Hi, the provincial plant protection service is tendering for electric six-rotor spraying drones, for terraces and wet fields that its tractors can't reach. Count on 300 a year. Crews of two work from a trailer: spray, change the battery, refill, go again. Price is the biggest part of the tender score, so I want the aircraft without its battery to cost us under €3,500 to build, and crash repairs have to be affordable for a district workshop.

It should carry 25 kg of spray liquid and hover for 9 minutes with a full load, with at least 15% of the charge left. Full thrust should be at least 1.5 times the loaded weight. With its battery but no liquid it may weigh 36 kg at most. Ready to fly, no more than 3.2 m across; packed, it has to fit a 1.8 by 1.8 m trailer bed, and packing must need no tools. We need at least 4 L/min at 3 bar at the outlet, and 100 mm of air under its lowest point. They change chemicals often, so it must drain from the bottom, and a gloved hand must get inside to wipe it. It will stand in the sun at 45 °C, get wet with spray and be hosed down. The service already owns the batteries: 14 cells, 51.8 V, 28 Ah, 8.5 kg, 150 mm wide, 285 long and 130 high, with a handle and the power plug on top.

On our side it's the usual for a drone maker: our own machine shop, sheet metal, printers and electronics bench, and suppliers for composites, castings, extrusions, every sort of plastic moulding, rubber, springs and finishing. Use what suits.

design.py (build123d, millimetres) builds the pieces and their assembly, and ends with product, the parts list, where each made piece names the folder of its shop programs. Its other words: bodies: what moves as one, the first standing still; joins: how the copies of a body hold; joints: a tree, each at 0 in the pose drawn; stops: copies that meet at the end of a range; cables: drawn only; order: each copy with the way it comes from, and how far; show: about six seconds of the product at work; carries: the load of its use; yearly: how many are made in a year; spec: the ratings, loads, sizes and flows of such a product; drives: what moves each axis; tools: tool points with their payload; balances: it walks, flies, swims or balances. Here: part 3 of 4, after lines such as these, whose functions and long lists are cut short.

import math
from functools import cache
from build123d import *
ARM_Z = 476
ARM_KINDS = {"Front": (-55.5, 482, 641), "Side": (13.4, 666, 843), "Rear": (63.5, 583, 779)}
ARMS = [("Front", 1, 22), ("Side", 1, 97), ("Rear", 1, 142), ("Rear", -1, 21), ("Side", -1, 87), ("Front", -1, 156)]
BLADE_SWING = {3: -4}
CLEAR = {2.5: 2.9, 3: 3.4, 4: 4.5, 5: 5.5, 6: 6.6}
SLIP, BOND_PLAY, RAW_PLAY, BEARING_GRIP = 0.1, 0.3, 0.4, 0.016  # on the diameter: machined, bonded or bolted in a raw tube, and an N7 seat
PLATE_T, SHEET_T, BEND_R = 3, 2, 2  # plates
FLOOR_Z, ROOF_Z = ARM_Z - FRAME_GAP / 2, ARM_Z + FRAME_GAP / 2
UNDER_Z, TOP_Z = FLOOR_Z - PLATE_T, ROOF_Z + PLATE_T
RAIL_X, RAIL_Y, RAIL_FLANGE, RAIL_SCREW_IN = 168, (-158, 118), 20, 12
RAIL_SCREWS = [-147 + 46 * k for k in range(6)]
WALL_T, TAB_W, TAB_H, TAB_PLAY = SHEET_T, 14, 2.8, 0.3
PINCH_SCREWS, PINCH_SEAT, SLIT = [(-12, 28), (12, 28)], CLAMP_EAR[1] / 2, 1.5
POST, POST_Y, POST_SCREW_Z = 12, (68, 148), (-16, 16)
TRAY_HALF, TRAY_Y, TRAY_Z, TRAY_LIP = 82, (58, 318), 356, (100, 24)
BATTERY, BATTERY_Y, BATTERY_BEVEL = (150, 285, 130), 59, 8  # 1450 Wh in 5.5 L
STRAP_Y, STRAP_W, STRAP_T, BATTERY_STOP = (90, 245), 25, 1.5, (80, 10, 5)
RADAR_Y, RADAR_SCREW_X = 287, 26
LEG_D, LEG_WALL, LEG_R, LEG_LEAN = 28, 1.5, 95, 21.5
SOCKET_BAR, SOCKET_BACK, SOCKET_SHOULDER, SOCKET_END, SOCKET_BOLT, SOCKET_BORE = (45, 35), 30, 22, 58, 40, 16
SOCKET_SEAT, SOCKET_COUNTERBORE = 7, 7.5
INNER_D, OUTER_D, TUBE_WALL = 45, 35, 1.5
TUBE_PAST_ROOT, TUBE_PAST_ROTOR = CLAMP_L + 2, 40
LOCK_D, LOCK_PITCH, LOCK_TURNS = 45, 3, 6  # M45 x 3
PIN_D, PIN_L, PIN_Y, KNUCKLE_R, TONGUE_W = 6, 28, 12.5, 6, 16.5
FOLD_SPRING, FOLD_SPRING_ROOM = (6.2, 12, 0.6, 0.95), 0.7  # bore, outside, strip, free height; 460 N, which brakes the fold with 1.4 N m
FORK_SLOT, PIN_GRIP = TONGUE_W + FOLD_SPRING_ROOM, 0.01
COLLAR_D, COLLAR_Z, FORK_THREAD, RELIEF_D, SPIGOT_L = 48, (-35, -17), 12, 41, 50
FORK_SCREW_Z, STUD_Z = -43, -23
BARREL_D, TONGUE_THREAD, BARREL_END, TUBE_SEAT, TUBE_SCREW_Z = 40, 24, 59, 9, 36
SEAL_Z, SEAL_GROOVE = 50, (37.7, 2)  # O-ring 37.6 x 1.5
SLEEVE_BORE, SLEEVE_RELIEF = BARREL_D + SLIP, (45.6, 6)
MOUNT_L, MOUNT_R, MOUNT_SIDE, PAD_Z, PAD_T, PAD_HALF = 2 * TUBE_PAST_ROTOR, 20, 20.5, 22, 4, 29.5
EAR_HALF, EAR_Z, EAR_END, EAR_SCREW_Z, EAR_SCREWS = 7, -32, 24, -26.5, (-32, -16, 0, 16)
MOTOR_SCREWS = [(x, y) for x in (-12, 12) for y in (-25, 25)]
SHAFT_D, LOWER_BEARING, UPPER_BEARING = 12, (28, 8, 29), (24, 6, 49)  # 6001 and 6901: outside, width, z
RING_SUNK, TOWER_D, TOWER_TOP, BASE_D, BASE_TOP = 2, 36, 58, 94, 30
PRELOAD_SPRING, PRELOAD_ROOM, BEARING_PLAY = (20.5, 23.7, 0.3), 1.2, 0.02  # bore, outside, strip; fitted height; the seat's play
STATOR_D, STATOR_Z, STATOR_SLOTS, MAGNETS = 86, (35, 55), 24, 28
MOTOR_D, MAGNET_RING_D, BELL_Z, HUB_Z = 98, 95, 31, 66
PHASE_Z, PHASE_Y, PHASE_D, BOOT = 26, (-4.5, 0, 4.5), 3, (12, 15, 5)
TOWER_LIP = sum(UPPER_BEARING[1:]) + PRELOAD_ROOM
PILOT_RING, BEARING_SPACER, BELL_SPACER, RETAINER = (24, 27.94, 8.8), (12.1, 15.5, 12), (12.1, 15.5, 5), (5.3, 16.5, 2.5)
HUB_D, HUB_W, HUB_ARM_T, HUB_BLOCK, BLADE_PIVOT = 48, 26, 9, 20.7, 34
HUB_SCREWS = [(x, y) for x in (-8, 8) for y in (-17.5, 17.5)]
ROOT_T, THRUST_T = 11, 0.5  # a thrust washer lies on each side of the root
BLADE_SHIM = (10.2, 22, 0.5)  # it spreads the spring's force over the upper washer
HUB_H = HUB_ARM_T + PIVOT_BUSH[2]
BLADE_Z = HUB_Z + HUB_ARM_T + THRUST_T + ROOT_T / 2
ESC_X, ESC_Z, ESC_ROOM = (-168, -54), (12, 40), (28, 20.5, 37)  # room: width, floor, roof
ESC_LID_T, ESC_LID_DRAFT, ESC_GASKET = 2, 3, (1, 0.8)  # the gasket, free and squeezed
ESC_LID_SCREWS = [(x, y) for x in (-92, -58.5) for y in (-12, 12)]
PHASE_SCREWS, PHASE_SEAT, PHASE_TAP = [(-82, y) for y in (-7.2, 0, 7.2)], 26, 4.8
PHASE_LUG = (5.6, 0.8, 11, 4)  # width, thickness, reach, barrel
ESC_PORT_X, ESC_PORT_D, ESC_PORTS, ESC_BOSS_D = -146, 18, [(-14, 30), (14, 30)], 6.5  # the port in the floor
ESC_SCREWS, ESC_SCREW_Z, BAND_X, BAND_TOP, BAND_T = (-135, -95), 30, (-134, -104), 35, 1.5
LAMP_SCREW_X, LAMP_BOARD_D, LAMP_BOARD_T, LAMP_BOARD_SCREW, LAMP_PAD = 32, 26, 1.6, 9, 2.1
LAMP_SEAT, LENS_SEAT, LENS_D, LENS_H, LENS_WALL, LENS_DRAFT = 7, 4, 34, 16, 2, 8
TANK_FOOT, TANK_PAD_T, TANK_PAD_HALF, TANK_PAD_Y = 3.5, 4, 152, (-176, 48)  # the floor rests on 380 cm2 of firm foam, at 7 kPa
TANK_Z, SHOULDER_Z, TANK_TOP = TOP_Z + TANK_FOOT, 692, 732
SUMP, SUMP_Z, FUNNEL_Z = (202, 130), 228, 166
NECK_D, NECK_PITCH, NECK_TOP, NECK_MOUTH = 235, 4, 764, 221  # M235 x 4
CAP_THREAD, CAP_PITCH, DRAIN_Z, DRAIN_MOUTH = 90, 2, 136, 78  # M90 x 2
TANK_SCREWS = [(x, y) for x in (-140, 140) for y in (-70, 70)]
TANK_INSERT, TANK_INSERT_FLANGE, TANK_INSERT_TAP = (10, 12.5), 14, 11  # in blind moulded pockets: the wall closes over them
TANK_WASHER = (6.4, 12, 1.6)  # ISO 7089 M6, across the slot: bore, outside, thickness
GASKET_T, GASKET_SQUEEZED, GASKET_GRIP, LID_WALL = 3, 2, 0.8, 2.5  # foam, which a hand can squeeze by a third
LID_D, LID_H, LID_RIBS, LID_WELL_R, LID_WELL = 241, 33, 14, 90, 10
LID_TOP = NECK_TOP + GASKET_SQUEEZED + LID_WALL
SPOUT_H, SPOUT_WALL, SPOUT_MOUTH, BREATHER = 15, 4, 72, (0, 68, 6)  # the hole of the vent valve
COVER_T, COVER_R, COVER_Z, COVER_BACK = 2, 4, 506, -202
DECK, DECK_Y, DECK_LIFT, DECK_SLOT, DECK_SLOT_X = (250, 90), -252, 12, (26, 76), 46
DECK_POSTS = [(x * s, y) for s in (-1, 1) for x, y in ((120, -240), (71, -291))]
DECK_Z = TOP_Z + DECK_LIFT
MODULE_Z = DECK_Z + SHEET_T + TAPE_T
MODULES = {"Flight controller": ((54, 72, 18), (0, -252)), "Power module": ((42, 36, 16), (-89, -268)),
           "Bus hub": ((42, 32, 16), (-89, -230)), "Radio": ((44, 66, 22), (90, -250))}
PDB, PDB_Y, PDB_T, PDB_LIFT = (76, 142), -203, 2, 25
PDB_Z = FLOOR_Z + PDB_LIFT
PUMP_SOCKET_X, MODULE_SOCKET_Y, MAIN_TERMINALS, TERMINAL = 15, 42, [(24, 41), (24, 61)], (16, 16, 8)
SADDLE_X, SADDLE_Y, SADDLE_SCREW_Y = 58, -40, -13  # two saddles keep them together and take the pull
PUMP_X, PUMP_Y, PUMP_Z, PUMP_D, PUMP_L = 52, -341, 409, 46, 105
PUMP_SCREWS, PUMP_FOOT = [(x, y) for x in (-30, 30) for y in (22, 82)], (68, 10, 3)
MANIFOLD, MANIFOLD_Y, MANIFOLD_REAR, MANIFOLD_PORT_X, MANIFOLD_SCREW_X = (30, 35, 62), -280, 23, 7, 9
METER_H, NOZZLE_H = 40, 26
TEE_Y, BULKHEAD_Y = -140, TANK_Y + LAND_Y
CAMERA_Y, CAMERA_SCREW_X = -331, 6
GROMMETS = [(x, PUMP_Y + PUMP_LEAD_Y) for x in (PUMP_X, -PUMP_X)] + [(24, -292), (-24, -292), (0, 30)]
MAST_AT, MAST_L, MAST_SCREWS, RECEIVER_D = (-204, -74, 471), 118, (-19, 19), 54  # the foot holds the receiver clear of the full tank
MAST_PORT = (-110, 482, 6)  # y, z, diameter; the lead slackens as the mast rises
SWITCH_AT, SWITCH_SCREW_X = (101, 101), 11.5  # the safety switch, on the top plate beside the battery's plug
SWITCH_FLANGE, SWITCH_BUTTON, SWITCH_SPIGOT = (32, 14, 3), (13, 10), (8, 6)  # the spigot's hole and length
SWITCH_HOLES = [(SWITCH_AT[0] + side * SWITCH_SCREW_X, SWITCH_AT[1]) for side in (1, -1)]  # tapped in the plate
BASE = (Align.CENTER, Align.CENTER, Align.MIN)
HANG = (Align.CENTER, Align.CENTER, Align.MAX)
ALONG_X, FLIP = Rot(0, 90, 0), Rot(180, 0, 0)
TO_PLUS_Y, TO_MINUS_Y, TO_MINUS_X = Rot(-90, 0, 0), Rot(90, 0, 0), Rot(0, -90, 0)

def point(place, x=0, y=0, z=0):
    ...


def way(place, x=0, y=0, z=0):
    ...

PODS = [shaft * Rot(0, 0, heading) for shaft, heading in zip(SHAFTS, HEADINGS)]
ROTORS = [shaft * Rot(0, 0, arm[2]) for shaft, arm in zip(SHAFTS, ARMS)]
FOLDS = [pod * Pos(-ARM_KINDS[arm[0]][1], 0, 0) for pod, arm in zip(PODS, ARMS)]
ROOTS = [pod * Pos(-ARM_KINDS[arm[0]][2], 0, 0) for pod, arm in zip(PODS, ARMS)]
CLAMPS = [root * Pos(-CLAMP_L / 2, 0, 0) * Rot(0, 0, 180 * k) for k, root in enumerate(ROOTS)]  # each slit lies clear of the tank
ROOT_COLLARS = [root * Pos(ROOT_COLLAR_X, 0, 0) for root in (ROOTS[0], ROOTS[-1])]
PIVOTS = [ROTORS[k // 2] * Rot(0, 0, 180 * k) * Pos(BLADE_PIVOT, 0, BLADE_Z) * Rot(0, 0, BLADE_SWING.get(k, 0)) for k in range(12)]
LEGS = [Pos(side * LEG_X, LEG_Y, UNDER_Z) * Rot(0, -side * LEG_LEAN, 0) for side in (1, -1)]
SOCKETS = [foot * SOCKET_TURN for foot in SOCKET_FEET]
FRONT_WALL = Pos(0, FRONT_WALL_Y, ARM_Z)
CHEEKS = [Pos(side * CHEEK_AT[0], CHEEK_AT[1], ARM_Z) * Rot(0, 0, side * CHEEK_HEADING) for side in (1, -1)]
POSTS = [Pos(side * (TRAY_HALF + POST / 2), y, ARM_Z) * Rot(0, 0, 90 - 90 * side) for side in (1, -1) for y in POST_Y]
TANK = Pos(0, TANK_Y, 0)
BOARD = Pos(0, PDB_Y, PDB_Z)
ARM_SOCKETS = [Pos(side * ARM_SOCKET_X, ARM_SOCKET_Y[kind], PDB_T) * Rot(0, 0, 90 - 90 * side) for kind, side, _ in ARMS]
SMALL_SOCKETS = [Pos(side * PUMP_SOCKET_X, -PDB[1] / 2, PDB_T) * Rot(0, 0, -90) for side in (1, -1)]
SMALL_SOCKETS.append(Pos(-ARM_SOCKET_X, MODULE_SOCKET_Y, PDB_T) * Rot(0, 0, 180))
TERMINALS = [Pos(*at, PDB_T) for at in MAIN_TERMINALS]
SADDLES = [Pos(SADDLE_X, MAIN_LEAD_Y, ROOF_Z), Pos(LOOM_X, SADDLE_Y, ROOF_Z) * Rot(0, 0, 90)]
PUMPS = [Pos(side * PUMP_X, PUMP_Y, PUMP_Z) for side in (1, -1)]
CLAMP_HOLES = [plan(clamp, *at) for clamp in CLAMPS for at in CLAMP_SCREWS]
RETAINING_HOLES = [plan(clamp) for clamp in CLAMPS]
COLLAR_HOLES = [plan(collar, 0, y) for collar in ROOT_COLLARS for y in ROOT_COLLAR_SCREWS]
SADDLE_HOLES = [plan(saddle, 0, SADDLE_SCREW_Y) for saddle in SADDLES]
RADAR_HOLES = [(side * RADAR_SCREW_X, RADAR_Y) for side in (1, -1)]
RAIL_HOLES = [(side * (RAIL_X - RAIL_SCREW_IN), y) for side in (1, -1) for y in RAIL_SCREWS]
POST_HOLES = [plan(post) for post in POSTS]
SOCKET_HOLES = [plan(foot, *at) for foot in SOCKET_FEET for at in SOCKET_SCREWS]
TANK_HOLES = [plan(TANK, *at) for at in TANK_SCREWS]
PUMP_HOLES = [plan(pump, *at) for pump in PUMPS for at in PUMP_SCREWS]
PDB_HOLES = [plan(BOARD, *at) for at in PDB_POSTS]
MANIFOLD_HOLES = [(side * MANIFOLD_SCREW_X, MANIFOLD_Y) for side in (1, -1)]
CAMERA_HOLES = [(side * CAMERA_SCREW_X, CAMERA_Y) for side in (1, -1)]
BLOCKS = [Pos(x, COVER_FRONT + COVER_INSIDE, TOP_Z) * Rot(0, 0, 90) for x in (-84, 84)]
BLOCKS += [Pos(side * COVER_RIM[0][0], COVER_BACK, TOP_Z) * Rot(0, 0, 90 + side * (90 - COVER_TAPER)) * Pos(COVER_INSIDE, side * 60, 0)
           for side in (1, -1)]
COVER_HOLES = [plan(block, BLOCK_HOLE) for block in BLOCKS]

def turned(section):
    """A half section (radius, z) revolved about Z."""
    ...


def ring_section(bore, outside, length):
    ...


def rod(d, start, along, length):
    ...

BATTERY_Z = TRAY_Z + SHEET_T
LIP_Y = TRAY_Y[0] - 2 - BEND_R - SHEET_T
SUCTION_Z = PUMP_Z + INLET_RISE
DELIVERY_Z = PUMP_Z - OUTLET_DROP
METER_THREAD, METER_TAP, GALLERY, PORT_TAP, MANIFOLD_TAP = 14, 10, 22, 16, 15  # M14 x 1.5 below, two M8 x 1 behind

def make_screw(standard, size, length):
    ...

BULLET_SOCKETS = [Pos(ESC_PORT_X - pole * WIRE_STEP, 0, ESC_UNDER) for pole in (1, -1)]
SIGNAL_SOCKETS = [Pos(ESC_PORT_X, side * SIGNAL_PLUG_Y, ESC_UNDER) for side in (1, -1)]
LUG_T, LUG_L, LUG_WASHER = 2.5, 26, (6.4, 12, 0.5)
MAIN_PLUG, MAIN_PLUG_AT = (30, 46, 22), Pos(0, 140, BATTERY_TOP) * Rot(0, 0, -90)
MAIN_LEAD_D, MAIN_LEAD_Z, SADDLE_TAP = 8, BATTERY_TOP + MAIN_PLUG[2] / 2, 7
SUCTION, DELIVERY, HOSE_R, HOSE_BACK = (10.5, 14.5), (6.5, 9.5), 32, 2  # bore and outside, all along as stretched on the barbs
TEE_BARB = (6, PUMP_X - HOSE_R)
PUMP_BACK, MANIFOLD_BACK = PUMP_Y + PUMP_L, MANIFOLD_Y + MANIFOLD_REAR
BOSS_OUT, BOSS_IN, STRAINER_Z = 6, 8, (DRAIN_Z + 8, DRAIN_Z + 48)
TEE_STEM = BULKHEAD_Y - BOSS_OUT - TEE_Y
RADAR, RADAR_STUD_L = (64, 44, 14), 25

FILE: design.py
def make_safety_switch():
    """Its lead leaves through the spigot, below the top plate."""
    with BuildPart() as part:
        with BuildSketch():
            SlotOverall(*SWITCH_FLANGE[:2])
            with Locations((SWITCH_SCREW_X, 0), (-SWITCH_SCREW_X, 0)):
                Circle(CLEAR[2.5] / 2, mode=Mode.SUBTRACT)
        extrude(amount=SWITCH_FLANGE[2])
        Cylinder(SWITCH_BUTTON[0] / 2, SWITCH_BUTTON[1], align=BASE)
        Cylinder(SWITCH_SPIGOT[0] / 2 - SLIP, SWITCH_SPIGOT[1], align=HANG)
    return part.part


MAST_REACH, MAST_FOOT_T = -RAIL_X - MAST_AT[0], 3


def make_mast_foot():
    with BuildPart() as part:
        with BuildSketch(Plane.YZ.offset(MAST_REACH)):
            SlotCenterToCenter(2 * MAST_SCREWS[1], 18)
            with Locations(*[(y, 0) for y in MAST_SCREWS]):
                Circle(CLEAR[3] / 2, mode=Mode.SUBTRACT)
        extrude(amount=-MAST_FOOT_T)
        for d, x, length in ((14, 6, MAST_REACH - 6), (28, 6, 3), (6, -6, 12), (12, -9, 3)):
            add(rod(d, (x, 0, 0), (1, 0, 0), length))
        with Locations((2, 10.5, -4.5), (2, -4.5, 10.5)):  # the two stops
            Box(10, 3, 3)
    return part.part


def make_mast():
    with BuildPart() as part:
        Cylinder(8, 12, rotation=(0, 90, 0))
        add(rod(6, (0, 0, 0), (0, 1, 0), MAST_L))
        add(rod(22, (0, MAST_L, 0), (0, -1, 0), 4))
        Cylinder(3.03, 12, rotation=(0, 90, 0), mode=Mode.SUBTRACT)
    return part.part


def make_receiver():
    with BuildPart() as part:
        Cylinder(RECEIVER_D / 2, 14, align=BASE)
        fillet(part.edges().sort_by(Axis.Z)[-1], 7)
    return part.part


COAX_D, WHIP_L = 1.5, 36


def make_antenna():
    """A sleeve on the end of its coaxial lead."""
    return turned(ring_section(COAX_D, 3.6, WHIP_L))


# ---------------------------------------------------------------- where every copy lies
def each(frames, *places):
    return [frame * place for frame in frames for place in places or [Pos()]]


def from_above(holes, z):
    return [Pos(x, y, z) for x, y in holes]


def from_below(holes, z):
    return [Pos(x, y, z) * FLIP for x, y in holes]

def of_kind(frames, kind):
    return [frame for frame, arm in zip(frames, ARMS) if arm[0] == kind]


JOINTS = each(FOLDS, ALONG_X)
LAMPS = each(PODS, Pos(TUBE_PAST_ROTOR, 0, 0) * ALONG_X)
ESC_LIDS = each(PODS, Pos(0, 0, ESC_Z[1] + ESC_GASKET[1]))
PHASE_LUGS = each(PODS, *from_above(PHASE_SCREWS, PHASE_SEAT))
END_ON = Plane.YZ.location
LID = TANK * Pos(0, 0, LID_TOP)
CAP_RISE = GASKET_SQUEEZED + LID_WALL
CAPS = [LID * Pos(0, 0, SPOUT_H + CAP_RISE), TANK * Pos(0, 0, DRAIN_Z - CAP_RISE) * FLIP]
LUGS = each(each([BOARD], *TERMINALS), Pos(0, 0, TERMINAL[2]))
SIDES = [Pos(), Rot(0, 180, 0)]
METER = Pos(0, MANIFOLD_Y, UNDER_Z - MANIFOLD[2])
WHIPS = [Pos(24, -296, 358) * Rot(0, 193, 0), Pos(-22, -298, 348) * Rot(0, 212, 0)]
CLIP_W, CLIP_T, CLIP_IN = 6, 0.7, HOSE_BACK + 3

AT = {
    "Bottom plate": [Pos(0, 0, UNDER_Z)], "Top plate": [Pos(0, 0, ROOF_Z)], "Hatch kerb": [Pos(0, DECK_Y, TOP_Z)], "Tank pad": [Pos(0, 0, TOP_Z)],
    "Side rail": [Pos(RAIL_X, 0, ARM_Z) * TO_MINUS_X], "Mast rail": [Pos(-RAIL_X, 0, ARM_Z) * ALONG_X],
    "Front wall": each([FRONT_WALL], Pos(0, WALL_T / 2) * TO_MINUS_Y), "Cheek wall": each(CHEEKS, Pos(0, WALL_T / 2) * TO_MINUS_Y),
    "Root clamp": CLAMPS, "Root collar": ROOT_COLLARS, "Tray post": POSTS, "Battery tray": [Pos()], "Deck": [Pos(0, 0, DECK_Z)],
    "Leg": LEGS[:1] + [LEGS[1] * Rot(0, 0, 180)], "Leg socket": SOCKETS,
    **{f"{kind} inner tube": each(of_kind(ROOTS, kind), Pos(-TUBE_PAST_ROOT, 0, 0)) for kind in ARM_KINDS},
    **{f"{kind} outer tube": each(of_kind(FOLDS, kind), Pos(TUBE_SEAT, 0, 0)) for kind in ARM_KINDS},
    "Hinge fork": JOINTS, "Hinge tongue": JOINTS, "Lock sleeve": JOINTS,
    "Fold spring": each(FOLDS, Pos(-KNUCKLE_R, PIN_Y, FORK_SLOT / 2 - FOLD_SPRING_ROOM)),
    "Hinge pin": each(FOLDS, Pos(-KNUCKLE_R, PIN_Y, -PIN_L / 2)), "Sleeve seal": each(JOINTS, Pos(0, 0, SEAL_Z)),
    "Motor mount": PODS, "Motor base": PODS, "Stator": PODS, "Pilot ring": each(PODS, Pos(0, 0, PAD_Z - RING_SUNK)),
    "Motor bell": ROTORS, "Magnet ring": ROTORS, "Motor shaft": ROTORS, "Preload spring": each(PODS, Pos(0, 0, TOWER_LIP - PRELOAD_ROOM)),
    "Lower bearing outer": each(PODS, Pos(0, 0, LOWER_BEARING[2])), "Lower bearing inner": each(ROTORS, Pos(0, 0, LOWER_BEARING[2])),
    "Upper bearing outer": each(PODS, Pos(0, 0, UPPER_BEARING[2])), "Upper bearing inner": each(ROTORS, Pos(0, 0, UPPER_BEARING[2])),
    "Bearing spacer": each(ROTORS, Pos(0, 0, sum(LOWER_BEARING[1:]))), "Bell spacer": each(ROTORS, Pos(0, 0, sum(UPPER_BEARING[1:]))),
    "Shaft retainer": each(ROTORS, Pos(0, 0, LOWER_BEARING[2] - RETAINER[2])),
    "Propeller hub": each(ROTORS, Pos(0, 0, HUB_Z)), "Hub plate": each(ROTORS, Pos(0, 0, HUB_Z + HUB_H)),
    "CW blade": [p for k, p in enumerate(PIVOTS) if k // 2 % 2 == 0], "CCW blade": [p for k, p in enumerate(PIVOTS) if k // 2 % 2],
    "Thrust washer": each(PIVOTS, Pos(0, 0, -ROOT_T / 2 - THRUST_T), Pos(0, 0, ROOT_T / 2)),
    "Pivot bush": each(PIVOTS, Pos(0, 0, -ROOT_T / 2 - THRUST_T)), "Blade shim": each(PIVOTS, Pos(0, 0, ROOT_T / 2 + THRUST_T)),
    "Blade spring": each(PIVOTS, Pos(0, 0, ROOT_T / 2 + THRUST_T + BLADE_SHIM[2])),
    "ESC gasket": each(PODS, Pos(0, 0, ESC_Z[1])), "ESC lid": ESC_LIDS, "Phase lug": PHASE_LUGS,
    "Plus bullet": each(PODS, BULLET_SOCKETS[0]), "Minus bullet": each(PODS, BULLET_SOCKETS[1]), "Signal plug": each(PODS, *SIGNAL_SOCKETS),
    "ESC case": PODS, "ESC strap": PODS, "Speed controller": PODS, "Port bush": each(PODS, Pos(ESC_PORT_X, 0, ESC_ROOM[1] - 6.5)),
    "ESC lead plate": each(PODS, Pos(ESC_X[1], 0, 0) * END_ON), "ESC light plate": each(PODS, Pos(ESC_X[0] - SHEET_T, 0, 0) * END_ON),
    "Lead boot": each(PODS, Pos(ESC_X[1], 0, PHASE_Z) * END_ON), "Mast grommet": [Pos(-RAIL_X, *MAST_PORT[:2]) * ALONG_X],
    "Light window": each(PODS, Pos(ESC_X[0] - SHEET_T, 0, ESC_SCREW_Z) * TO_MINUS_X),
    "Lamp holder": LAMPS, "Lamp board": each(LAMPS, Pos(0, 0, LAMP_SEAT)), "Lamp lens": each(LAMPS, Pos(0, 0, LENS_SEAT)),
    "Tank": [TANK], "Filler neck": [TANK * Pos(0, 0, TANK_TOP)], "Drain neck": [TANK * Pos(0, 0, FUNNEL_Z) * FLIP],
    "Tank insert": from_above(TANK_HOLES, TANK_Z), "Lid": [LID], "Cap": CAPS, "Vent valve": [LID * Pos(*BREATHER[:2], -LID_WELL - LID_WALL)],
    "Lid gasket": each([LID], Pos(0, 0, -LID_WALL - GASKET_T)), "Cap gasket": each(CAPS, Pos(0, 0, -LID_WALL - GASKET_T)),
    "Nose cover": [Pos()], "Cover wall": [Pos(0, COVER_BACK, TOP_Z) * TO_MINUS_Y],
    "Cover block": BLOCKS, "Cover insert": from_above(COVER_HOLES, TOP_Z + 6),
    "Power board": [BOARD], "Board spacer": from_above(PDB_HOLES, FLOOR_Z), "Deck spacer": from_above(DECK_POSTS, TOP_Z),
    "Arm socket": each([BOARD], *ARM_SOCKETS), "Arm plug": each([BOARD], *ARM_SOCKETS),
    "Small socket": each([BOARD], *SMALL_SOCKETS), "Small plug": each([BOARD], *SMALL_SOCKETS),
    "Main terminal": each([BOARD], *TERMINALS), "Cable lug": LUGS, "Terminal washer": each(LUGS, Pos(0, 0, LUG_T)),
    "Terminal boot": each([BOARD], *TERMINALS), "Cable saddle": SADDLES,
    "Battery": [Pos()], "Battery strap": [Pos(0, y) for y in STRAP_Y], "Main plug": [MAIN_PLUG_AT],
    "Battery stop": [Pos(0, BATTERY_Y + BATTERY[1], BATTERY_Z), Pos(0, LIP_Y + SHEET_T, TRAY_Z + TRAY_LIP[1] - 4) * TO_PLUS_Y],
    **{name: [Pos(*centre, MODULE_Z)] for name, (_, centre) in MODULES.items()},
    "Camera": [Pos(0, CAMERA_Y, UNDER_Z)], "Radar": [Pos(0, RADAR_Y, TRAY_Z)], "Antenna": WHIPS, "Grommet": from_above(GROMMETS, UNDER_Z),
    "Radar stud": from_below(RADAR_HOLES, BATTERY_Z), "Radar nut": from_below(RADAR_HOLES, TRAY_Z - RADAR[2]),
    "Mast foot": [Pos(MAST_AT)], "Mast": [Pos(MAST_AT)], "Satellite receiver": [Pos(MAST_AT) * Pos(0, MAST_L) * TO_PLUS_Y],
    "Safety switch": [Pos(*SWITCH_AT, TOP_Z)],
    "Pump": PUMPS, "Pump rotor": PUMPS, "Manifold": [Pos(0, MANIFOLD_Y, UNDER_Z)], "Flow meter": [METER],
    "Twin nozzle": [METER * Pos(0, 0, -METER_H)], "Strainer": [TANK],
    "Bulkhead": [Pos(0, BULKHEAD_Y, SUCTION_Z) * TO_MINUS_Y], "Suction tee": [Pos(0, TEE_Y, SUCTION_Z)],
    "Hose nipple": [Pos(side * MANIFOLD_PORT_X, MANIFOLD_BACK, DELIVERY_Z) * TO_PLUS_Y for side in (1, -1)],
    "Pickup hose": [Pos()], "Suction hose": each([Pos(0, 0, SUCTION_Z)], *SIDES), "Delivery hose": each([Pos(0, 0, DELIVERY_Z)], *SIDES),
    "Large hose clip": each(each([Pos(0, 0, SUCTION_Z)], *SIDES), Pos(TEE_BARB[0] + CLIP_IN, TEE_Y) * ALONG_X, Pos(PUMP_X, PUMP_BACK + CLIP_IN) * TO_PLUS_Y)
    + [Pos(0, BULKHEAD_Y + BOSS_IN + CLIP_IN, SUCTION_Z) * TO_PLUS_Y, TANK * Pos(0, 0, STRAINER_Z[1] + CLIP_IN)],
    "Small hose clip": each(each([Pos(0, 0, DELIVERY_Z)], *SIDES), Pos(MANIFOLD_PORT_X, MANIFOLD_BACK + 4 + CLIP_IN) * TO_PLUS_Y,
                            Pos(PUMP_X, PUMP_BACK + CLIP_IN) * TO_PLUS_Y),
    "Clinch nut": [place for x, y in RAIL_HOLES for place in (Pos(x, y, FLOOR_Z + SHEET_T), Pos(x, y, ROOF_Z - SHEET_T) * FLIP)]
    + [Pos(SHEET_T - RAIL_X, MAST_AT[1] + y, MAST_AT[2]) * ALONG_X for y in MAST_SCREWS],
    "Pump nut": from_above(PUMP_HOLES, FLOOR_Z), "Socket nut": from_above(SOCKET_HOLES, FLOOR_Z),
    "Leg nut": each(SOCKETS, Pos(0, -LEG_D / 2, SOCKET_BOLT) * TO_MINUS_Y), "Tank washer": from_below(TANK_HOLES, ROOF_Z),
}

# each kind of screw: standard, size, length, places. Those in metal go in with threadlocker, but for the terminals', which have spring washers.
SCREWS = {
    "Floor screw": ("ISO10642", 3, 10, from_below(COLLAR_HOLES + POST_HOLES, UNDER_Z)),
    "Roof screw": ("ISO7380", 3, 10, from_above(COLLAR_HOLES + POST_HOLES, TOP_Z)),
    "Lower rail screw": ("ISO7380", 3, 8, from_below(RAIL_HOLES, UNDER_Z)),
    "Upper rail screw": ("ISO7380", 3, 8, from_above(RAIL_HOLES, TOP_Z)),
    "Lower clamp screw": ("ISO10642", 4, 10, from_below(CLAMP_HOLES, UNDER_Z)),
    "Upper clamp screw": ("ISO7380", 4, 10, from_above(CLAMP_HOLES, TOP_Z)),
    "Pinch screw": ("ISO4762", 3, 14, each(CLAMPS, *from_above(PINCH_SCREWS, PINCH_SEAT))),
    "Retaining screw": ("ISO7380", 4, 14, from_above(RETAINING_HOLES, TOP_Z)),
    "Socket screw": ("ISO4762", 4, 12, from_below(SOCKET_HOLES, UNDER_Z - SOCKET_SEAT)),
    "Leg bolt": ("ISO7380", 4, 35, each(SOCKETS, Pos(0, LEG_D / 2, SOCKET_BOLT) * TO_PLUS_Y)),
    "Tray screw": ("ISO7380", 4, 10, each(POSTS, *[Pos(-POST / 2 - SHEET_T, 0, z) * TO_MINUS_X for z in POST_SCREW_Z])),
    "Fork screw": ("ISO7380", 4, 6, each(FOLDS, Pos(FORK_SCREW_Z, 0, INNER_D / 2))),
    "Collar screw": ("ISO4762", 4, 8, each(FOLDS, Pos(STUD_Z, 0, COLLAR_D / 2))),
    "Tube screw": ("ISO4026", 2.5, 4, each(FOLDS, Pos(TUBE_SCREW_Z, 0, BARREL_D / 2 - 0.05))),
    "Mount screw": ("ISO4762", 3, 14, each(PODS, *[Pos(x, EAR_HALF, EAR_SCREW_Z) * TO_PLUS_Y for x in EAR_SCREWS])),
    "Motor screw": ("ISO4762", 4, 12, each(PODS, *from_below(MOTOR_SCREWS, PAD_Z - PAD_T))),
    "Shaft screw": ("ISO7380", 5, 12, each(ROTORS, Pos(0, 0, LOWER_BEARING[2] - RETAINER[2]) * FLIP)),
    "Hub screw": ("ISO4762", 3, 16, each(ROTORS, *from_above(HUB_SCREWS, HUB_Z + HUB_ARM_T))),
    "Blade bolt": ("ISO7380", 6, 25, each(PIVOTS, Pos(0, 0, HUB_Z + HUB_H + PLATE_T - BLADE_Z))),
    "Phase screw": ("ISO7380", 3, 5, each(PHASE_LUGS, Pos(0, 0, PHASE_LUG[1]))),
    "ESC lid screw": ("ISO7380", 2.5, 6, each(ESC_LIDS, *from_above(ESC_LID_SCREWS, ESC_LID_T))),
    "End plate screw": ("ISO7380", 2.5, 8, each(PODS, *[Pos(x, *port) * turn for x, turn in ((ESC_X[1] + SHEET_T, ALONG_X), (ESC_X[0] - SHEET_T, TO_MINUS_X))
                                                       for port in ESC_PORTS])),
    "Strap screw": ("ISO7380", 3, 6, each(PODS, *[Pos(x, side * (OUTER_D / 2 + BAND_T), ESC_SCREW_Z) * Rot(-90 * side, 0, 0)
                                                 for side in (1, -1) for x in ESC_SCREWS])),
    "Holder screw": ("ISO7380", 3, 12, each(PODS, *[Pos(LAMP_SCREW_X, side * MOUNT_SIDE, 0) * Rot(-90 * side, 0, 0) for side in (1, -1)])),
    "Lamp screw": ("ISO7380", 2.5, 6, each(LAMPS, *[Pos(x, 0, LAMP_SEAT + LAMP_BOARD_T) for x in (-LAMP_BOARD_SCREW, LAMP_BOARD_SCREW)])),
    "Tank screw": ("ISO4762", 6, 16, from_below(TANK_HOLES, ROOF_Z - TANK_WASHER[2])),
    "Cover screw": ("ISO7380", 3, 8, from_below(COVER_HOLES, ROOF_Z)),
    "Board screw": ("ISO7380", 3, 8, from_below(PDB_HOLES, UNDER_Z) + from_above(PDB_HOLES, PDB_Z + PDB_T)),
    "Deck screw": ("ISO7380", 3, 8, from_below(DECK_POSTS, ROOF_Z) + from_above(DECK_POSTS, DECK_Z + SHEET_T)),
    "Terminal screw": ("ISO7380", 6, 10, each(LUGS, Pos(0, 0, LUG_T + LUG_WASHER[2]))),
    "Saddle screw": ("ISO7380", 3, 8, from_above(SADDLE_HOLES, TOP_Z)),
    "Pump screw": ("ISO7380", 3, 8, from_below(PUMP_HOLES, UNDER_Z - PUMP_FOOT[2])),
    "Camera screw": ("ISO7380", 3, 8, from_above(CAMERA_HOLES, FLOOR_Z)),
    "Manifold screw": ("ISO7380", 4, 16, from_above(MANIFOLD_HOLES, FLOOR_Z)),
    "Mast screw": ("ISO7380", 3, 8, [Pos(-RAIL_X - MAST_FOOT_T, MAST_AT[1] + y, MAST_AT[2]) * TO_MINUS_X for y in MAST_SCREWS]),
    "Switch screw": ("ISO7380", 2.5, 6, from_above(SWITCH_HOLES, TOP_Z + SWITCH_FLANGE[2])),
}
AT.update({name: row[3] for name, row in SCREWS.items()})


def placed(name, shape=None):
    shape = shape or make_screw(*SCREWS[name][:3])
    return [place * shape for place in AT[name]]


def copies(*names):
    return [f"{name}-{k + 1}" for name in names for k in range(len(AT[name]))]


def on_arm(k, *names):
    """The copies of these pieces that belong to arm k."""
    kind, side, _ = ARMS[k]
    found = []
    for name in names:
        if name.endswith(" tube"):
            found.append(f"{kind} {name}-{1 if side > 0 else 2}")
        elif name == "blade":
            found += copies("CCW blade" if k % 2 else "CW blade")[k // 2 * 2:k // 2 * 2 + 2]
        else:
            count = len(AT[name]) // 6
            found += copies(name)[k * count:(k + 1) * count]
    return found


# ---------------------------------------------------------------- pieces
def thread(male, d, pitch, start, end):
    return {"male": male, "d": d, "pitch": pitch, "from": list(start), "to": list(end)}


def axial(male, d, pitch, start, end):
    return thread(male, d, pitch, (0, 0, start), (0, 0, end))


def made(material, finish, *names, **more):
    return {name: {"folder": name.lower().replace(" ", "_"), "material": material, "finish": finish, **more} for name in names}


def bought(what, finish, grams=None, material=None, **more):
    return {key: value for key, value in dict(bought=what, finish=finish, grams=grams, material=material, **more).items() if value}


AL, AL_SHEET, AL_PROFILE = "aluminium 6061-T6", "aluminium 5052-H32", "aluminium 6063-T6"
BLACK, GOLD, TURQUOISE, STAINLESS = "black anodised", "#d9a441 anodised", "#17b3cf plastic", "stainless steel"
SPRING_STRIP = "stainless spring steel 301"
MOTOR_KIT = "frameless brushless outrunner motor 8620, 24 slots 28 poles, 100 rpm/V, 52 V 3000 W"
PUMP_UNIT = "brushless motor 52 V 60 W with driver and diaphragm pump head, 5 L/min, 3.5 bar"
MAST_UNIT = "folding GNSS mast with torque hinge"

PIECES = {
    **made(AL, BLACK, "Bottom plate", "Top plate", "Tray post", "Leg", "Leg socket", "Motor base", "Motor bell", "Propeller hub", "Hub plate",
           *[f"{kind} {where} tube" for kind in ARM_KINDS for where in ("inner", "outer")]),
    **made(AL_SHEET, BLACK, "Side rail", "Mast rail", "Front wall", "Cheek wall", "Battery tray", "Deck", "ESC lead plate", "ESC light plate", "ESC strap"),
    **made(AL_PROFILE, BLACK, "Motor mount", "ESC case"),
    **made(AL, GOLD, "Root clamp", "Root collar"),
    **made(AL, GOLD, "Hinge fork", threads=[axial(True, LOCK_D, LOCK_PITCH, 0, -FORK_THREAD)]),
    **made(AL, GOLD, "Hinge tongue", threads=[axial(True, LOCK_D, LOCK_PITCH, 0, TONGUE_THREAD)]),
    **made(AL, GOLD, "Lock sleeve", threads=[axial(False, LOCK_D, LOCK_PITCH, -FORK_THREAD, TONGUE_THREAD - SLEEVE_RELIEF[1])]),
    **made(AL, "aluminium", "Pilot ring", "Lamp holder"),
    **made("stainless steel 303", STAINLESS, "Motor shaft", "Bearing spacer", "Bell spacer", "Shaft retainer", "Pivot bush"),
    **made("PA6-GF30", "#232327 plastic", "CW blade", "CCW blade"),
    **made("PC", "clear", "Lamp lens"),
    **made("HDPE", "#ecebe9 plastic", "Tank", "Filler neck", "Drain neck"),  # a UV-stabilised grade
    **made("PP", TURQUOISE, "Lid", "Cap"),  # a UV-stabilised grade
    **made("foam", "black rubber", "Lid gasket", "Cap gasket", "Tank pad", "Hatch kerb"),  # closed-cell EPDM
    **made("rubber EPDM", "black rubber", "ESC gasket"), **made("ASA", "black plastic", "ESC lid"),
    **made("ASA", TURQUOISE, "Nose cover", "Cover wall", "Cover block"),
    **made("acetal (POM)", "white plastic", "Manifold"),
    **made("FR4", "black plastic", "Power board"), **made("FR4", "white plastic", "Lamp board"),
    **{name: bought(f"{standard} M{size}x{length}", STAINLESS) for name, (standard, size, length, _) in SCREWS.items()},
    "Fork screw": bought("ISO7380 M4x6", "black paint"), "Collar screw": bought("ISO4762 M4x8", "brass"),
    "Leg nut": bought("ISO10511 M4", STAINLESS), "Cover insert": bought("INSERT M3x6", "brass"),
    "Clinch nut": bought("CLINCH M3", STAINLESS), "Pump nut": bought("CLINCH M3", STAINLESS), "Socket nut": bought("CLINCH M4", STAINLESS),
    "ESC lid screw": bought("ISO7380 M2.5x6", "black paint"),
    "Radar stud": bought(f"STUD M4x{RADAR_STUD_L}", STAINLESS), "Radar nut": bought("ISO10511 M4", STAINLESS),
    "Blade spring": bought("disc spring DIN 2093 C 20 x 10.2 x 0.5, free height 1.15", STAINLESS, 0.9, SPRING_STRIP, flexible=True),
    "Fold spring": bought("disc spring 12 x 6.2 x 0.6, free height 0.95", STAINLESS, 0.4, SPRING_STRIP, flexible=True),
    "Preload spring": bought("wave spring 20.5 x 23.7 x 0.3, free height 1.8, 30 N/mm", STAINLESS, 0.3, SPRING_STRIP, flexible=True),
    "Blade shim": bought("shim washer 10.2 x 22 x 0.5", STAINLESS, 1.2, SPRING_STRIP),
    "Terminal washer": bought("DIN137 M6", STAINLESS), "Tank washer": bought("ISO7089 M6", STAINLESS),
    "Hinge pin": bought(f"hardened stainless dowel pin ISO 8734 {PIN_D} x {PIN_L}", STAINLESS, 6.1, "stainless steel 420"),
    "Sleeve seal": bought("ORING 37.6x1.5", "green rubber", material="rubber FKM"),
    **{f"{where} bearing {ring}": bought(f"BEARING {size}", "steel") for where, size in (("Lower", 6001), ("Upper", 6901)) for ring in ("inner", "outer")},
    "Thrust washer": bought("PTFE thrust washer 16.3 x 24 x 0.5", "black plastic", 0.4, "PTFE"),
    "Vent valve": bought("two-way duckbill and umbrella vent valve for a 6 mm hole, opens outward at 20 mbar", "clear", 0.3, "silicone"),
    "Cable saddle": bought("hinged nylon cable saddle 2 x 8 mm with M3 brass insert", "black plastic", 3,
                           threads=[thread(False, 3, 0.5, (0, SADDLE_SCREW_Y, 0), (0, SADDLE_SCREW_Y, -SADDLE_TAP))]),
    "Port bush": bought("nylon bush 15 x 18 x 6.5", "black plastic", 0.6, "PA6"),
    "Light window": bought("light pipe 8 mm", "white plastic", 0.3, "PC"),
    "Grommet": bought("split rubber grommet 8 x 12 x 3", "black rubber", 0.8, "rubber EPDM"),
    "Mast grommet": bought("rubber grommet 3 x 6 x 2", "black rubber", 0.3, "rubber EPDM"),
    "Lead boot": bought("three-way rubber cable grommet 15 x 5 x 12", "black rubber", 0.7, "rubber EPDM"),
    "Board spacer": bought("hexagon spacer M3 x 25, tapped through", "aluminium", 1.4, AL, threads=[axial(False, 3, 0.5, 0, PDB_LIFT)]),
    "Deck spacer": bought("hexagon spacer M3 x 12, tapped through", "aluminium", 0.7, AL, threads=[axial(False, 3, 0.5, 0, DECK_LIFT)]),
    "Stator": bought(MOTOR_KIT, "copper", 420), "Magnet ring": bought(MOTOR_KIT, "steel", 170),
    "Speed controller": bought("potted field-oriented speed controller 14S 80 A, with 5 V lamp output", "black plastic", 65,
                               threads=[thread(False, 3, 0.5, (*at, PHASE_SEAT), (*at, PHASE_SEAT - PHASE_TAP)) for at in PHASE_SCREWS]),
    "Phase lug": bought("sleeved tubular cable lug 4 mm2 M3", "copper", 0.8),
    "Plus bullet": bought("sleeved bullet plug 5 mm, 100 A", "red plastic", 2), "Minus bullet": bought("sleeved bullet plug 4 mm, 70 A", "black plastic", 1.5),
    "Signal plug": bought("keyed signal plug, 3 poles, 1 A", "white plastic", 0.2),
    "Arm socket": bought("XT90PW socket 45 A, 90 A peak", "yellow plastic", 8), "Arm plug": bought("XT90 plug 45 A, 90 A peak", "yellow plastic", 7),
    "Terminal boot": bought("insulating boot for an M6 terminal", "black rubber", 3, "silicone"),
    "Small socket": bought("XT30PW-F socket 15 A", "yellow plastic", 1.5), "Small plug": bought("XT30 plug 15 A", "yellow plastic", 1.5),
    "Main terminal": bought("board power terminal M6, 36 pins, 320 A", "brass", 16, threads=[axial(False, 6, 1, TERMINAL[2], 0)]),
    "Cable lug": bought("tubular cable lug 16 mm2 M6", "copper", 8), "Main plug": bought("anti-spark plug with 12 mm pins, 250 A, 400 A peak", "black plastic", 55),
    "Battery": bought("hard-cased lithium battery pack 14S 51.8 V 28 Ah with handle, protection board, 450 A fuse and thermistor", "#1c1c1e plastic", 8500),
    "Battery stop": bought("self-adhesive rubber strip 80 x 10 x 5", "black rubber", 5, "rubber EPDM"),
    "Battery strap": bought("hook-and-loop strap 25 mm", "dark grey fabric", 20, "fabric"),
    "Flight controller": bought("flight controller 5 V with inertial unit and barometer, on damping tape", "dark grey paint", 87),
    "Power module": bought("power module 14S to 5 V 3 A with fuse", "black plastic", 41),
    "Bus hub": bought("CAN bus splitter module 5 V 0.2 W", "black plastic", 25), "Radio": bought("radio and video link 5 V 4 W with fan", "black plastic", 74),
    "Antenna": bought("2.4 GHz sleeve dipole on its coaxial lead", "black plastic", 2),
    "Camera": bought("forward camera 5 V", "light grey plastic", 12, threads=[thread(False, 3, 0.5, (x, 0, 0), (x, 0, -7)) for x in (-CAMERA_SCREW_X, CAMERA_SCREW_X)]),
    "Radar": bought("terrain radar sensor 24 GHz 5 V", "black plastic", 70),
    "Mast foot": bought(MAST_UNIT, BLACK, 20, AL), "Mast": bought(MAST_UNIT, "aluminium", 14, AL),
    "Satellite receiver": bought("GNSS receiver 5 V with compass", "white plastic", 45),
    "Safety switch": bought("sealed push button IP67, normally open, with flange and lead", "red plastic", 8),
    "Pump": bought(PUMP_UNIT, "black plastic", 298), "Pump rotor": bought(PUMP_UNIT, "steel", 90),
    # the threads of meter, nozzle, tee and nipples are sealed with PTFE tape, which isn't drawn
    "Flow meter": bought("turbine flow meter 5 V, 0.5 to 8 L/min, M14 x 1.5", "black plastic", 45, "PP",
                         threads=[axial(True, METER_THREAD, 1.5, 8, 0), axial(True, METER_THREAD, 1.5, -METER_H - 8, -METER_H)]),
    "Twin nozzle": bought("twin 80 degree flat-fan nozzle with anti-drip valve, 2 x 2.4 L/min at 3 bar", "light grey plastic", 18, "PP",
                          threads=[axial(False, METER_THREAD, 1.5, 0, -11)]),
    "Bulkhead": bought("spin-weld tank fitting M14 x 1.5 with inner barb", "white plastic", 5, "HDPE", threads=[axial(False, METER_THREAD, 1.5, BOSS_OUT, -5)]),
    "Tank insert": bought("blind knurled heat-set insert M6 with flange", "brass", 8, "brass C360", threads=[axial(False, 6, 1, -TANK_FOOT, TANK_INSERT_TAP)]),
    "Suction tee": bought("barbed swivel tee 10 mm, M14 x 1.5", "white plastic", 7, "PP", threads=[thread(True, METER_THREAD, 1.5, (0, TEE_STEM, 0), (0, TEE_STEM + 9, 0))]),
    "Hose nipple": bought("hose nipple 6 mm, M8 x 1, long thread", STAINLESS, 9, "stainless steel 316", threads=[axial(True, 8, 1, 0, -PORT_TAP)]),
    "Strainer": bought("suction strainer 50 mesh, 10 mm barb", "white plastic", 15, "PP"),
    "Pickup hose": bought("silicone hose 10 x 14", "clear", 24, "silicone"), "Suction hose": bought("silicone hose 10 x 14", "clear", 11, "silicone"),
    "Delivery hose": bought("braided silicone hose 6 x 9, 8 bar", "clear", 6, "silicone"),
    "Large hose clip": bought("ear hose clip 14.5", STAINLESS, 1.5, "stainless steel 304"),
    "Small hose clip": bought("ear hose clip 9.5", STAINLESS, 1, "stainless steel 304"),
}

# ---------------------------------------------------------------- bodies, joins and joints
ON_FOLDING_ARM = ("Hinge tongue", "Sleeve seal", "outer tube", "Tube screw", "Motor mount", "Mount screw", "Motor screw", "Motor base", "Pilot ring",
                  "Stator", "Lower bearing outer", "Upper bearing outer", "ESC case", "ESC strap", "Speed controller", "Port bush", "ESC lead plate", "Lead boot",
                  "ESC light plate", "Light window", "End plate screw", "Strap screw", "Lamp holder", "Lamp board", "Lamp lens", "Holder screw", "Lamp screw",
                  "Preload spring", "ESC gasket", "ESC lid", "ESC lid screw", "Phase lug", "Phase screw", "Plus bullet", "Minus bullet", "Signal plug")
ON_ROTOR = ("Motor bell", "Magnet ring", "Motor shaft", "Lower bearing inner", "Upper bearing inner", "Bearing spacer", "Bell spacer", "Shaft retainer",
            "Shaft screw", "Propeller hub", "Hub plate", "Hub screw", "Blade bolt", "Thrust washer", "Pivot bush", "Blade shim", "Blade spring")
ARM_JOINS = [("Hinge fork", "inner tube", "glue"), ("outer tube", "Hinge tongue", "glue"),
             ("Tube screw", "outer tube", "glue"),  # it pegs the tube and goes in while the bond is wet
             ("Hinge pin", "Hinge fork", "press"),  # the locked sleeve covers both its ends
             ("Root clamp", "inner tube", "clamp"), ("Motor mount", "outer tube", "clamp"),
             ("Stator", "Motor base", "glue"), ("Magnet ring", "Motor bell", "glue"), ("Upper bearing outer", "Motor base", "glue"),
             ("Lower bearing outer", "Motor base", "press"),  # with retaining compound
             ("Speed controller", "ESC case", "glue"), ("Port bush", "ESC case", "glue"), ("Light window", "ESC light plate", "glue"),
             ("Lead boot", "Motor base", "glue"), ("Lamp lens", "Lamp holder", "glue"),
             ("Arm plug", "Arm socket", "press")]  # plugs hold by their sprung contacts
FOLD_ORDER = (0, 5, 4, 3, 2, 1)  # the arms wrap round the body one after another
FOLD_RANGE = (90, 84.95, 90, 90, 90, 90)  # the last one comes to rest on its neighbour
BLADE_RANGE, UNLOCKED = 91, 360 * LOCK_TURNS
UNSCREWED = 360 * (FORK_THREAD + TONGUE_THREAD) // LOCK_PITCH  # here the sleeve leaves the tongue's thread too, and stays on the tube
UP, DOWN = [0, 0, 1], [0, 0, -1]

bodies = {"frame": ["Bottom plate-1"], "lid": ["Lid-1", "Lid gasket-1", "Vent valve-1"],
          "filler cap": ["Cap-1", "Cap gasket-1"], "drain cap": ["Cap-2", "Cap gasket-2"],
          "mast": ["Mast-1", "Satellite receiver-1"], "pump rotor 1": ["Pump rotor-1"], "pump rotor 2": ["Pump rotor-2"]}
joins = [[nut, "Side rail-1" if k < 2 * len(RAIL_SCREWS) else "Mast rail-1", "press"] for k, nut in enumerate(copies("Clinch nut"))]
joins += [[copy, "Tank-1", "weld"] for copy in copies("Filler neck", "Drain neck", "Bulkhead")]  # spin welds
joins += [[copy, "Tank-1", "press"] for copy in copies("Tank insert")]  # knurled, and set with heat
joins += [[copy, "Top plate-1", "glue"] for copy in copies("Tank pad", "Hatch kerb")]
joins += [[copy, "Battery tray-1", "press"] for copy in copies("Radar stud")]
joins += [[copy, "Power board-1", "solder"] for copy in copies("Arm socket", "Small socket", "Main terminal")]
joins += [[*pair, "press"] for pair in zip(copies("Terminal boot"), copies("Main terminal"))]
joins += [[copy, "Bottom plate-1", "press"] for copy in copies("Pump nut", "Socket nut")]
joins += [[copy, "Deck-1", "glue"] for copy in copies(*MODULES)] + [["Satellite receiver-1", "Mast-1", "glue"]]  # foam tape
joins += [[copy, "Nose cover-1", "glue"] for copy in copies("Cover block", "Cover wall")]
joins += [[*pair, "press"] for pair in zip(copies("Cover insert"), copies("Cover block"))]  # knurled, and set with heat
joins += [[*pair, "press"] for pair in zip(copies("Small plug", "Main plug"), copies("Small socket", "Battery"))]  # sprung contacts
joins += [[*pair, "press"] for pair in zip(copies("Lid gasket", "Cap gasket"), copies("Lid", "Cap"))]
joins += [[copy, "Battery tray-1", "glue"] for copy in copies("Battery stop")]
joins += [[strap, copy, "tie"] for strap in copies("Battery strap") for copy in copies("Battery tray", "Battery")]  # hook and loop

HOSE_ENDS = [("Suction hose-1", "Suction tee-1"), ("Suction hose-1", "Pump-1"), ("Suction hose-2", "Suction tee-1"), ("Suction hose-2", "Pump-2"),
             ("Pickup hose-1", "Bulkhead-1"), ("Pickup hose-1", "Strainer-1"), ("Delivery hose-1", "Hose nipple-1"), ("Delivery hose-1", "Pump-1"),
             ("Delivery hose-2", "Hose nipple-2"), ("Delivery hose-2", "Pump-2")]
for clip, (line, barb) in zip(copies("Large hose clip", "Small hose clip"), HOSE_ENDS):
    joins += [[line, barb, "press"], [clip, line, "crimp"]]  # the barbs are drawn plain

joints = [
    {"name": "lid", "type": "screw", "on": "frame", "moves": "lid", "at": point(LID), "axis": UP, "pitch": NECK_PITCH, "range": [0, 1800], "comes_out": True},
    {"name": "filler", "type": "screw", "on": "lid", "moves": "filler cap", "at": point(CAPS[0]), "axis": UP, "pitch": CAP_PITCH, "range": [0, 1800],
     "comes_out": True},
    {"name": "drain", "type": "screw", "on": "frame", "moves": "drain cap", "at": point(CAPS[1]), "axis": DOWN, "pitch": CAP_PITCH, "range": [0, 1800],
     "comes_out": True},
    {"name": "mast", "type": "hinge", "on": "frame", "moves": "mast", "at": MAST_AT, "axis": [1, 0, 0], "range": [0, 90], "holds_by": ["Mast foot-1", "Mast-1"]}]
stops = [{"joint": "mast", "at": end, "between": ["Mast-1", "Mast foot-1"]} for end in (0, 90)]
drives = []
for n, pump in enumerate(PUMPS, 1):
    joints.append({"name": f"pump {n}", "type": "hinge", "on": "frame", "moves": f"pump rotor {n}", "at": point(pump, y=30), "axis": [0, 1, 0]})
    drives.append({"joint": f"pump {n}", "by": [f"Pump-{n}", f"Pump rotor-{n}"], "rated": 0.15, "peak": 0.3, "speed": 18000})
for k in range(6):
    n = k + 1
    bodies.update({f"arm {n}": on_arm(k, *ON_FOLDING_ARM), f"sleeve {n}": on_arm(k, "Lock sleeve"), f"rotor {n}": on_arm(k, *ON_ROTOR)})
    joins += [[*on_arm(k, a, b), how] for a, b, how in ARM_JOINS]
    joins += [[plug, f"Speed controller-{n}", "press"] for plug in on_arm(k, "Plus bullet", "Minus bullet", "Signal plug")]  # sprung contacts
    first = {f"lock {n}": UNLOCKED}
    for earlier in FOLD_ORDER[:FOLD_ORDER.index(k)]:
        first.update({f"lock {earlier + 1}": UNLOCKED, f"fold {earlier + 1}": FOLD_RANGE[earlier]})
    # the sleeve rides on the tongue's thread, and for its first four turns it is on the fork's too
    joints += [
        {"name": f"fold {n}", "type": "hinge", "on": "frame", "moves": f"arm {n}", "at": point(FOLDS[k], -KNUCKLE_R, PIN_Y), "axis": UP,
         "range": [0, FOLD_RANGE[k]], "after": first, "holds_by": on_arm(k, "Fold spring", "Hinge tongue")},
        {"name": f"lock {n}", "type": "screw", "on": f"arm {n}", "moves": f"sleeve {n}", "at": point(FOLDS[k]), "axis": way(FOLDS[k], 1),
         "pitch": LOCK_PITCH, "range": [0, UNSCREWED], "comes_out": True},
        {"name": f"rotor {n}", "type": "hinge", "on": f"arm {n}", "moves": f"rotor {n}", "at": point(PODS[k], z=STATOR_Z[0]), "axis": UP if k % 2 else DOWN}]
    stops += [{"joint": f"fold {n}", "at": end, "between": on_arm(k, "Hinge tongue", "Hinge fork")} for end in (0, 90) if end <= FOLD_RANGE[k]]
    stops.append({"joint": f"lock {n}", "at": 0, "between": on_arm(k, "Lock sleeve", "Hinge tongue")})
    drives.append({"joint": f"rotor {n}", "by": on_arm(k, "Stator", "Magnet ring"), "rated": 4, "peak": 7.6, "speed": 21600})
    for letter, copy, index, washer in zip("ab", on_arm(k, "blade"), (2 * k, 2 * k + 1), on_arm(k, "Thrust washer")[1::2]):
        name, swing = f"blade {n}{letter}", BLADE_SWING.get(index, 0)
        bodies[name] = [copy]
        joints.append({"name": name, "type": "hinge", "on": f"rotor {n}", "moves": name, "at": point(PIVOTS[index]), "axis": UP,
                       "range": [-BLADE_RANGE - swing, BLADE_RANGE - swing], "holds_by": [washer, copy]})
        stops += [{"joint": name, "at": end, "between": [copy, *on_arm(k, "Propeller hub")]} for end in joints[-1]["range"]]
stops.append({"joint": "fold 2", "at": FOLD_RANGE[1], "between": on_arm(1, "outer tube") + on_arm(2, "Hinge fork")})


# ---------------------------------------------------------------- order of assembly
def put(what, side=None, travel=40):
    step = {"put": [what] if isinstance(what, str) else what}
    return step if side is None else {**step, "from": list(side), "travel": travel}


def screw_in(names, travel=25):
    """One step for each direction that these copies come from."""
    sides = {}
    for copy in names:
        name, _, number = copy.rpartition("-")
        sides.setdefault(tuple(round(v, 6) + 0 for v in way(AT[name][int(number) - 1], z=1)), []).append(copy)
    return [put(some, side, travel) for side, some in sides.items()]


def unit(name, steps, side, travel):
    return [{"group": name, "steps": steps}, put(f"@{name}", side, travel)]


def arm_steps(k):
    n, out, back = k + 1, way(PODS[k], 1), way(PODS[k], -1)

    def its(*names):
        return on_arm(k, *names)

    bell = [put(its("Motor bell")), put(its("Magnet ring"), DOWN), put(its("Motor shaft"), UP, 50), put(its("Bell spacer"), DOWN)]
    motor = [put(its("Motor base")), put(its("Preload spring"), DOWN), put(its("Upper bearing outer", "Upper bearing inner"), DOWN),
             put(its("Bearing spacer"), DOWN),
             put(its("Lower bearing outer", "Lower bearing inner"), DOWN), put(its("Stator"), UP), *unit(f"bell {n}", bell, UP, 50),
             put(its("Shaft retainer"), DOWN), *screw_in(its("Shaft screw")), put(its("Pilot ring", "Lead boot"), DOWN),
             put(its("Motor mount"), DOWN), *screw_in(its("Motor screw"), 60)]
    # The harness is drawn in from the root, small plugs first, and out of the tube's port. It is plugged in before the case goes down on the tube.
    controller = [put(its("ESC case")), put(its("Speed controller"), back, 120), put(its("Port bush"), DOWN), put(its("ESC lead plate"), out),
                  put(its("ESC light plate"), back), put(its("Light window"), back), *screw_in(its("End plate screw")),
                  put(its("Plus bullet", "Minus bullet", "Signal plug"), DOWN)]
    # The motor's three lugs go through the lead plate ahead of the boot, and are screwed down from above.
    phases = [put(its("Phase lug"), UP), *screw_in(its("Phase screw")), put(its("ESC gasket"), UP), put(its("ESC lid"), UP), *screw_in(its("ESC lid screw"))]
    lamp = [put(its("Lamp holder")), put(its("Lamp board"), out), *screw_in(its("Lamp screw")), put(its("Lamp lens"), out)]
    arm = [put(its("inner tube")), put(its("Hinge fork"), out, 60), *screw_in(its("Fork screw", "Collar screw")), put(its("Hinge tongue"), out),
           put(its("Fold spring"), way(PODS[k], y=1)), put(its("Hinge pin"), UP),
           put(its("Sleeve seal"), out), put(its("outer tube"), out, 60), *screw_in(its("Tube screw")),
           put(its("Lock sleeve"), out, 730), *unit(f"controller {n}", controller, UP, 30), put(its("ESC strap"), DOWN, 60), *screw_in(its("Strap screw")),
           *unit(f"motor {n}", motor, out, 100), *unit(f"lamp {n}", lamp, out, 30), *screw_in(its("Holder screw", "Mount screw")), *phases]
    return unit(f"whole arm {n}", arm, out, 80)


def propeller_steps(k):
    """Conditioned blades are paired by their moment; the propeller is then balanced to 10 g mm by sanding the heavier tip."""
    washers = on_arm(k, "Thrust washer")
    steps = [put(on_arm(k, "Propeller hub")), put(on_arm(k, "Pivot bush"), UP), put(washers[::2], UP), put(on_arm(k, "blade"), UP), put(washers[1::2], UP),
             put(on_arm(k, "Blade shim"), UP), put(on_arm(k, "Blade spring"), UP), put(on_arm(k, "Hub plate"), UP), *screw_in(on_arm(k, "Blade bolt"))]
    return unit(f"propeller {k + 1}", steps, UP, 40) + screw_in(on_arm(k, "Hub screw"))


def leg_steps(k):
    sockets, bolts, nuts = (copies(name)[2 * k:2 * k + 2] for name in ("Leg socket", "Leg bolt", "Leg nut"))
    steps = [put(f"Leg-{k + 1}"), *[put(copy, way(place, z=-1), 50) for copy, place in zip(sockets, SOCKETS[2 * k:])], *screw_in(bolts, 40), *screw_in(nuts)]
    return unit(f"leg {k + 1}", steps, DOWN, 30)


def tank_screw_steps(n):
    """The washer rides up on the screw's head."""
    return unit(f"tank screw {n}", [put(f"Tank screw-{n}"), put(f"Tank washer-{n}", UP)], DOWN, 90)


def laid(names, how="threaded"):
    # hoses are bent onto their barbs with the clips already on them, which are crimped afterwards
    return {"put": names, "in_place": how}


RAIL_NUTS, LARGE_CLIPS = 2 * len(RAIL_SCREWS), copies("Large hose clip")
order = [
    put("Bottom plate-1"), put(copies("Pump nut", "Socket nut", "Grommet"), UP), put(copies("Root clamp", "Root collar", "Tray post", "Board spacer"), UP),
    *unit("left rail", [put("Side rail-1"), *screw_in(copies("Clinch nut")[:RAIL_NUTS], 5)], [1, 0, 0], 30),
    *unit("right rail", [put("Mast rail-1"), put("Mast grommet-1", [1, 0, 0], 10), *screw_in(copies("Clinch nut")[RAIL_NUTS:], 5)], [-1, 0, 0], 30),
    *screw_in(copies("Floor screw", "Lower clamp screw", "Lower rail screw") + copies("Board screw")[:4]),
    *leg_steps(0), *leg_steps(1), *screw_in(copies("Socket screw"), 50),
    put(["Pump-1", "Pump rotor-1"], DOWN), put(["Pump-2", "Pump rotor-2"], DOWN), put("Camera-1", DOWN),
    *unit("outlet", [put("Manifold-1"), put("Hose nipple-1", [0, 1, 0]), put("Hose nipple-2", [0, 1, 0]), put("Flow meter-1", DOWN), put("Twin nozzle-1", DOWN)], DOWN, 80),
    *screw_in(copies("Pump screw", "Camera screw", "Manifold screw"), 80),
    *unit("distributor", [put("Power board-1"), put(copies("Arm socket", "Small socket", "Main terminal"), UP)], UP, 60),
    put(copies("Cable lug"), UP), put(copies("Terminal washer"), UP), *screw_in(copies("Board screw")[4:] + copies("Terminal screw"), 50),
    put(copies("Terminal boot"), UP),
    *[step for k in range(6) for step in arm_steps(k)], *screw_in(copies("Pinch screw"), 50),
    *[put(copy, way(place, 1), 15) for copy, place in zip(copies("Arm plug", "Small plug"), AT["Arm plug"] + AT["Small plug"])],
    put(copies("Front wall", "Cheek wall"), UP, 70),
    *unit("roof", [put("Top plate-1"), put(copies("Deck spacer"), UP), put(copies("Cable saddle"), DOWN),
                   *screw_in(copies("Deck screw")[:4] + copies("Saddle screw"))], UP, 60),
    *screw_in(copies("Roof screw", "Upper clamp screw", "Upper rail screw", "Retaining screw")),
    put(copies("Tank pad", "Hatch kerb"), UP),
    put("Safety switch-1", UP), *screw_in(copies("Switch screw")),
    put("Deck-1", UP), *screw_in(copies("Deck screw")[4:]), put(copies(*MODULES), UP), put(copies("Antenna"), [0, -1, 0], 80),
    *unit("tray", [put("Battery tray-1"), put(copies("Radar stud"), UP), put("Battery stop-1", UP), put("Battery stop-2", [0, 1, 0]),
                   put("Radar-1", DOWN), *screw_in(copies("Radar nut"))], [0, 1, 0], 130),
    *screw_in(copies("Tray screw")),
    put(["Mast foot-1", "Mast-1"], [-1, 0, 0]), *screw_in(copies("Mast screw"), 12), put("Satellite receiver-1", [0, 1, 0], 20),
    *unit("tank", [put("Tank-1"), put(copies("Tank insert"), DOWN), put("Filler neck-1", UP), put("Drain neck-1", DOWN), put("Bulkhead-1", [0, -1, 0]),
                   laid(["Pickup hose-1"]), laid(LARGE_CLIPS[4:]), put("Strainer-1", DOWN, 80)], UP, 400),
    *[step for k in range(len(TANK_SCREWS)) for step in tank_screw_steps(k + 1)], put("Suction tee-1", [0, -1, 0], 20),
    laid(copies("Suction hose", "Delivery hose")), laid(LARGE_CLIPS[:4] + copies("Small hose clip")),
    *unit("drain", [put("Cap-2"), put("Cap gasket-2", UP)], DOWN, 30),
    *unit("cover", [put("Nose cover-1"), put(copies("Cover block"), DOWN), put(copies("Cover insert"), DOWN), put("Cover wall-1", [0, 1, 0])], UP, 240),
    *screw_in(copies("Cover screw"), 80),
    *unit("filler", [put("Lid-1"), put("Lid gasket-1", DOWN), put("Vent valve-1", UP),
                     *unit("filler cap", [put("Cap-1"), put("Cap gasket-1", DOWN)], UP, 30)], UP, 50),
    *[step for k in range(6) for step in propeller_steps(k)],
    {"put": ["Battery-1"], "path": [[0, 0, 6], [0, 310, 0]]}, laid(copies("Battery strap"), "tied"), put("Main plug-1", [0, -1, 0], 20)]


# ---------------------------------------------------------------- cables
def cable(d, finish, corners, body="frame"):
    """A lead along these corners, bent at three diameters or more. body names what carries it, or gives that for a point."""
    corners = [Vector(c) for c in corners]
    ways = [(b - a).normalized() for a, b in zip(corners, corners[1:])]
    through = [(corners[0], ways[0])]
    for corner, before, after in zip(corners[1:], ways, ways[1:]):
        back = max(3.1 * d * math.tan(math.radians(before.get_angle(after) / 2)), d)
        through += [(corner - before * back, before), (corner + after * back, after)]
    through.append((corners[-1], ways[-1]))
    return {"d": d, "finish": finish, "through": [[body(at) if callable(body) else body, at, along] for at, along in through]}


def module_port(name, y, rise=8):
    """The last corners of a lead that comes up through the deck and turns into a module."""
    size, centre = MODULES[name]
    side = math.copysign(1, centre[0])
    return deck_riser(side * (DECK_SLOT_X + 6), y, centre[0] - side * size[0] / 2, rise)


def controller_port(side, y):
    return deck_riser(side * (DECK_SLOT_X - 6), y, side * MODULES["Flight controller"][0][0] / 2, 7)


def deck_riser(x, y, face, rise):
    return [(x, y, LOOM_Z), (x, y, MODULE_Z + rise), (face, y, MODULE_Z + rise)]


LOOM_Z, PIN_STEP, REAR_TURN_Y = 496, 2.1, -165
BRAID_D, BRAID_X = 12, (-80, 25)  # a braided sleeve, shrunk on at both ends, leads the harness round the knuckle and back into the tube
RED, DARK, GREY = "red rubber", "black rubber", "grey rubber"
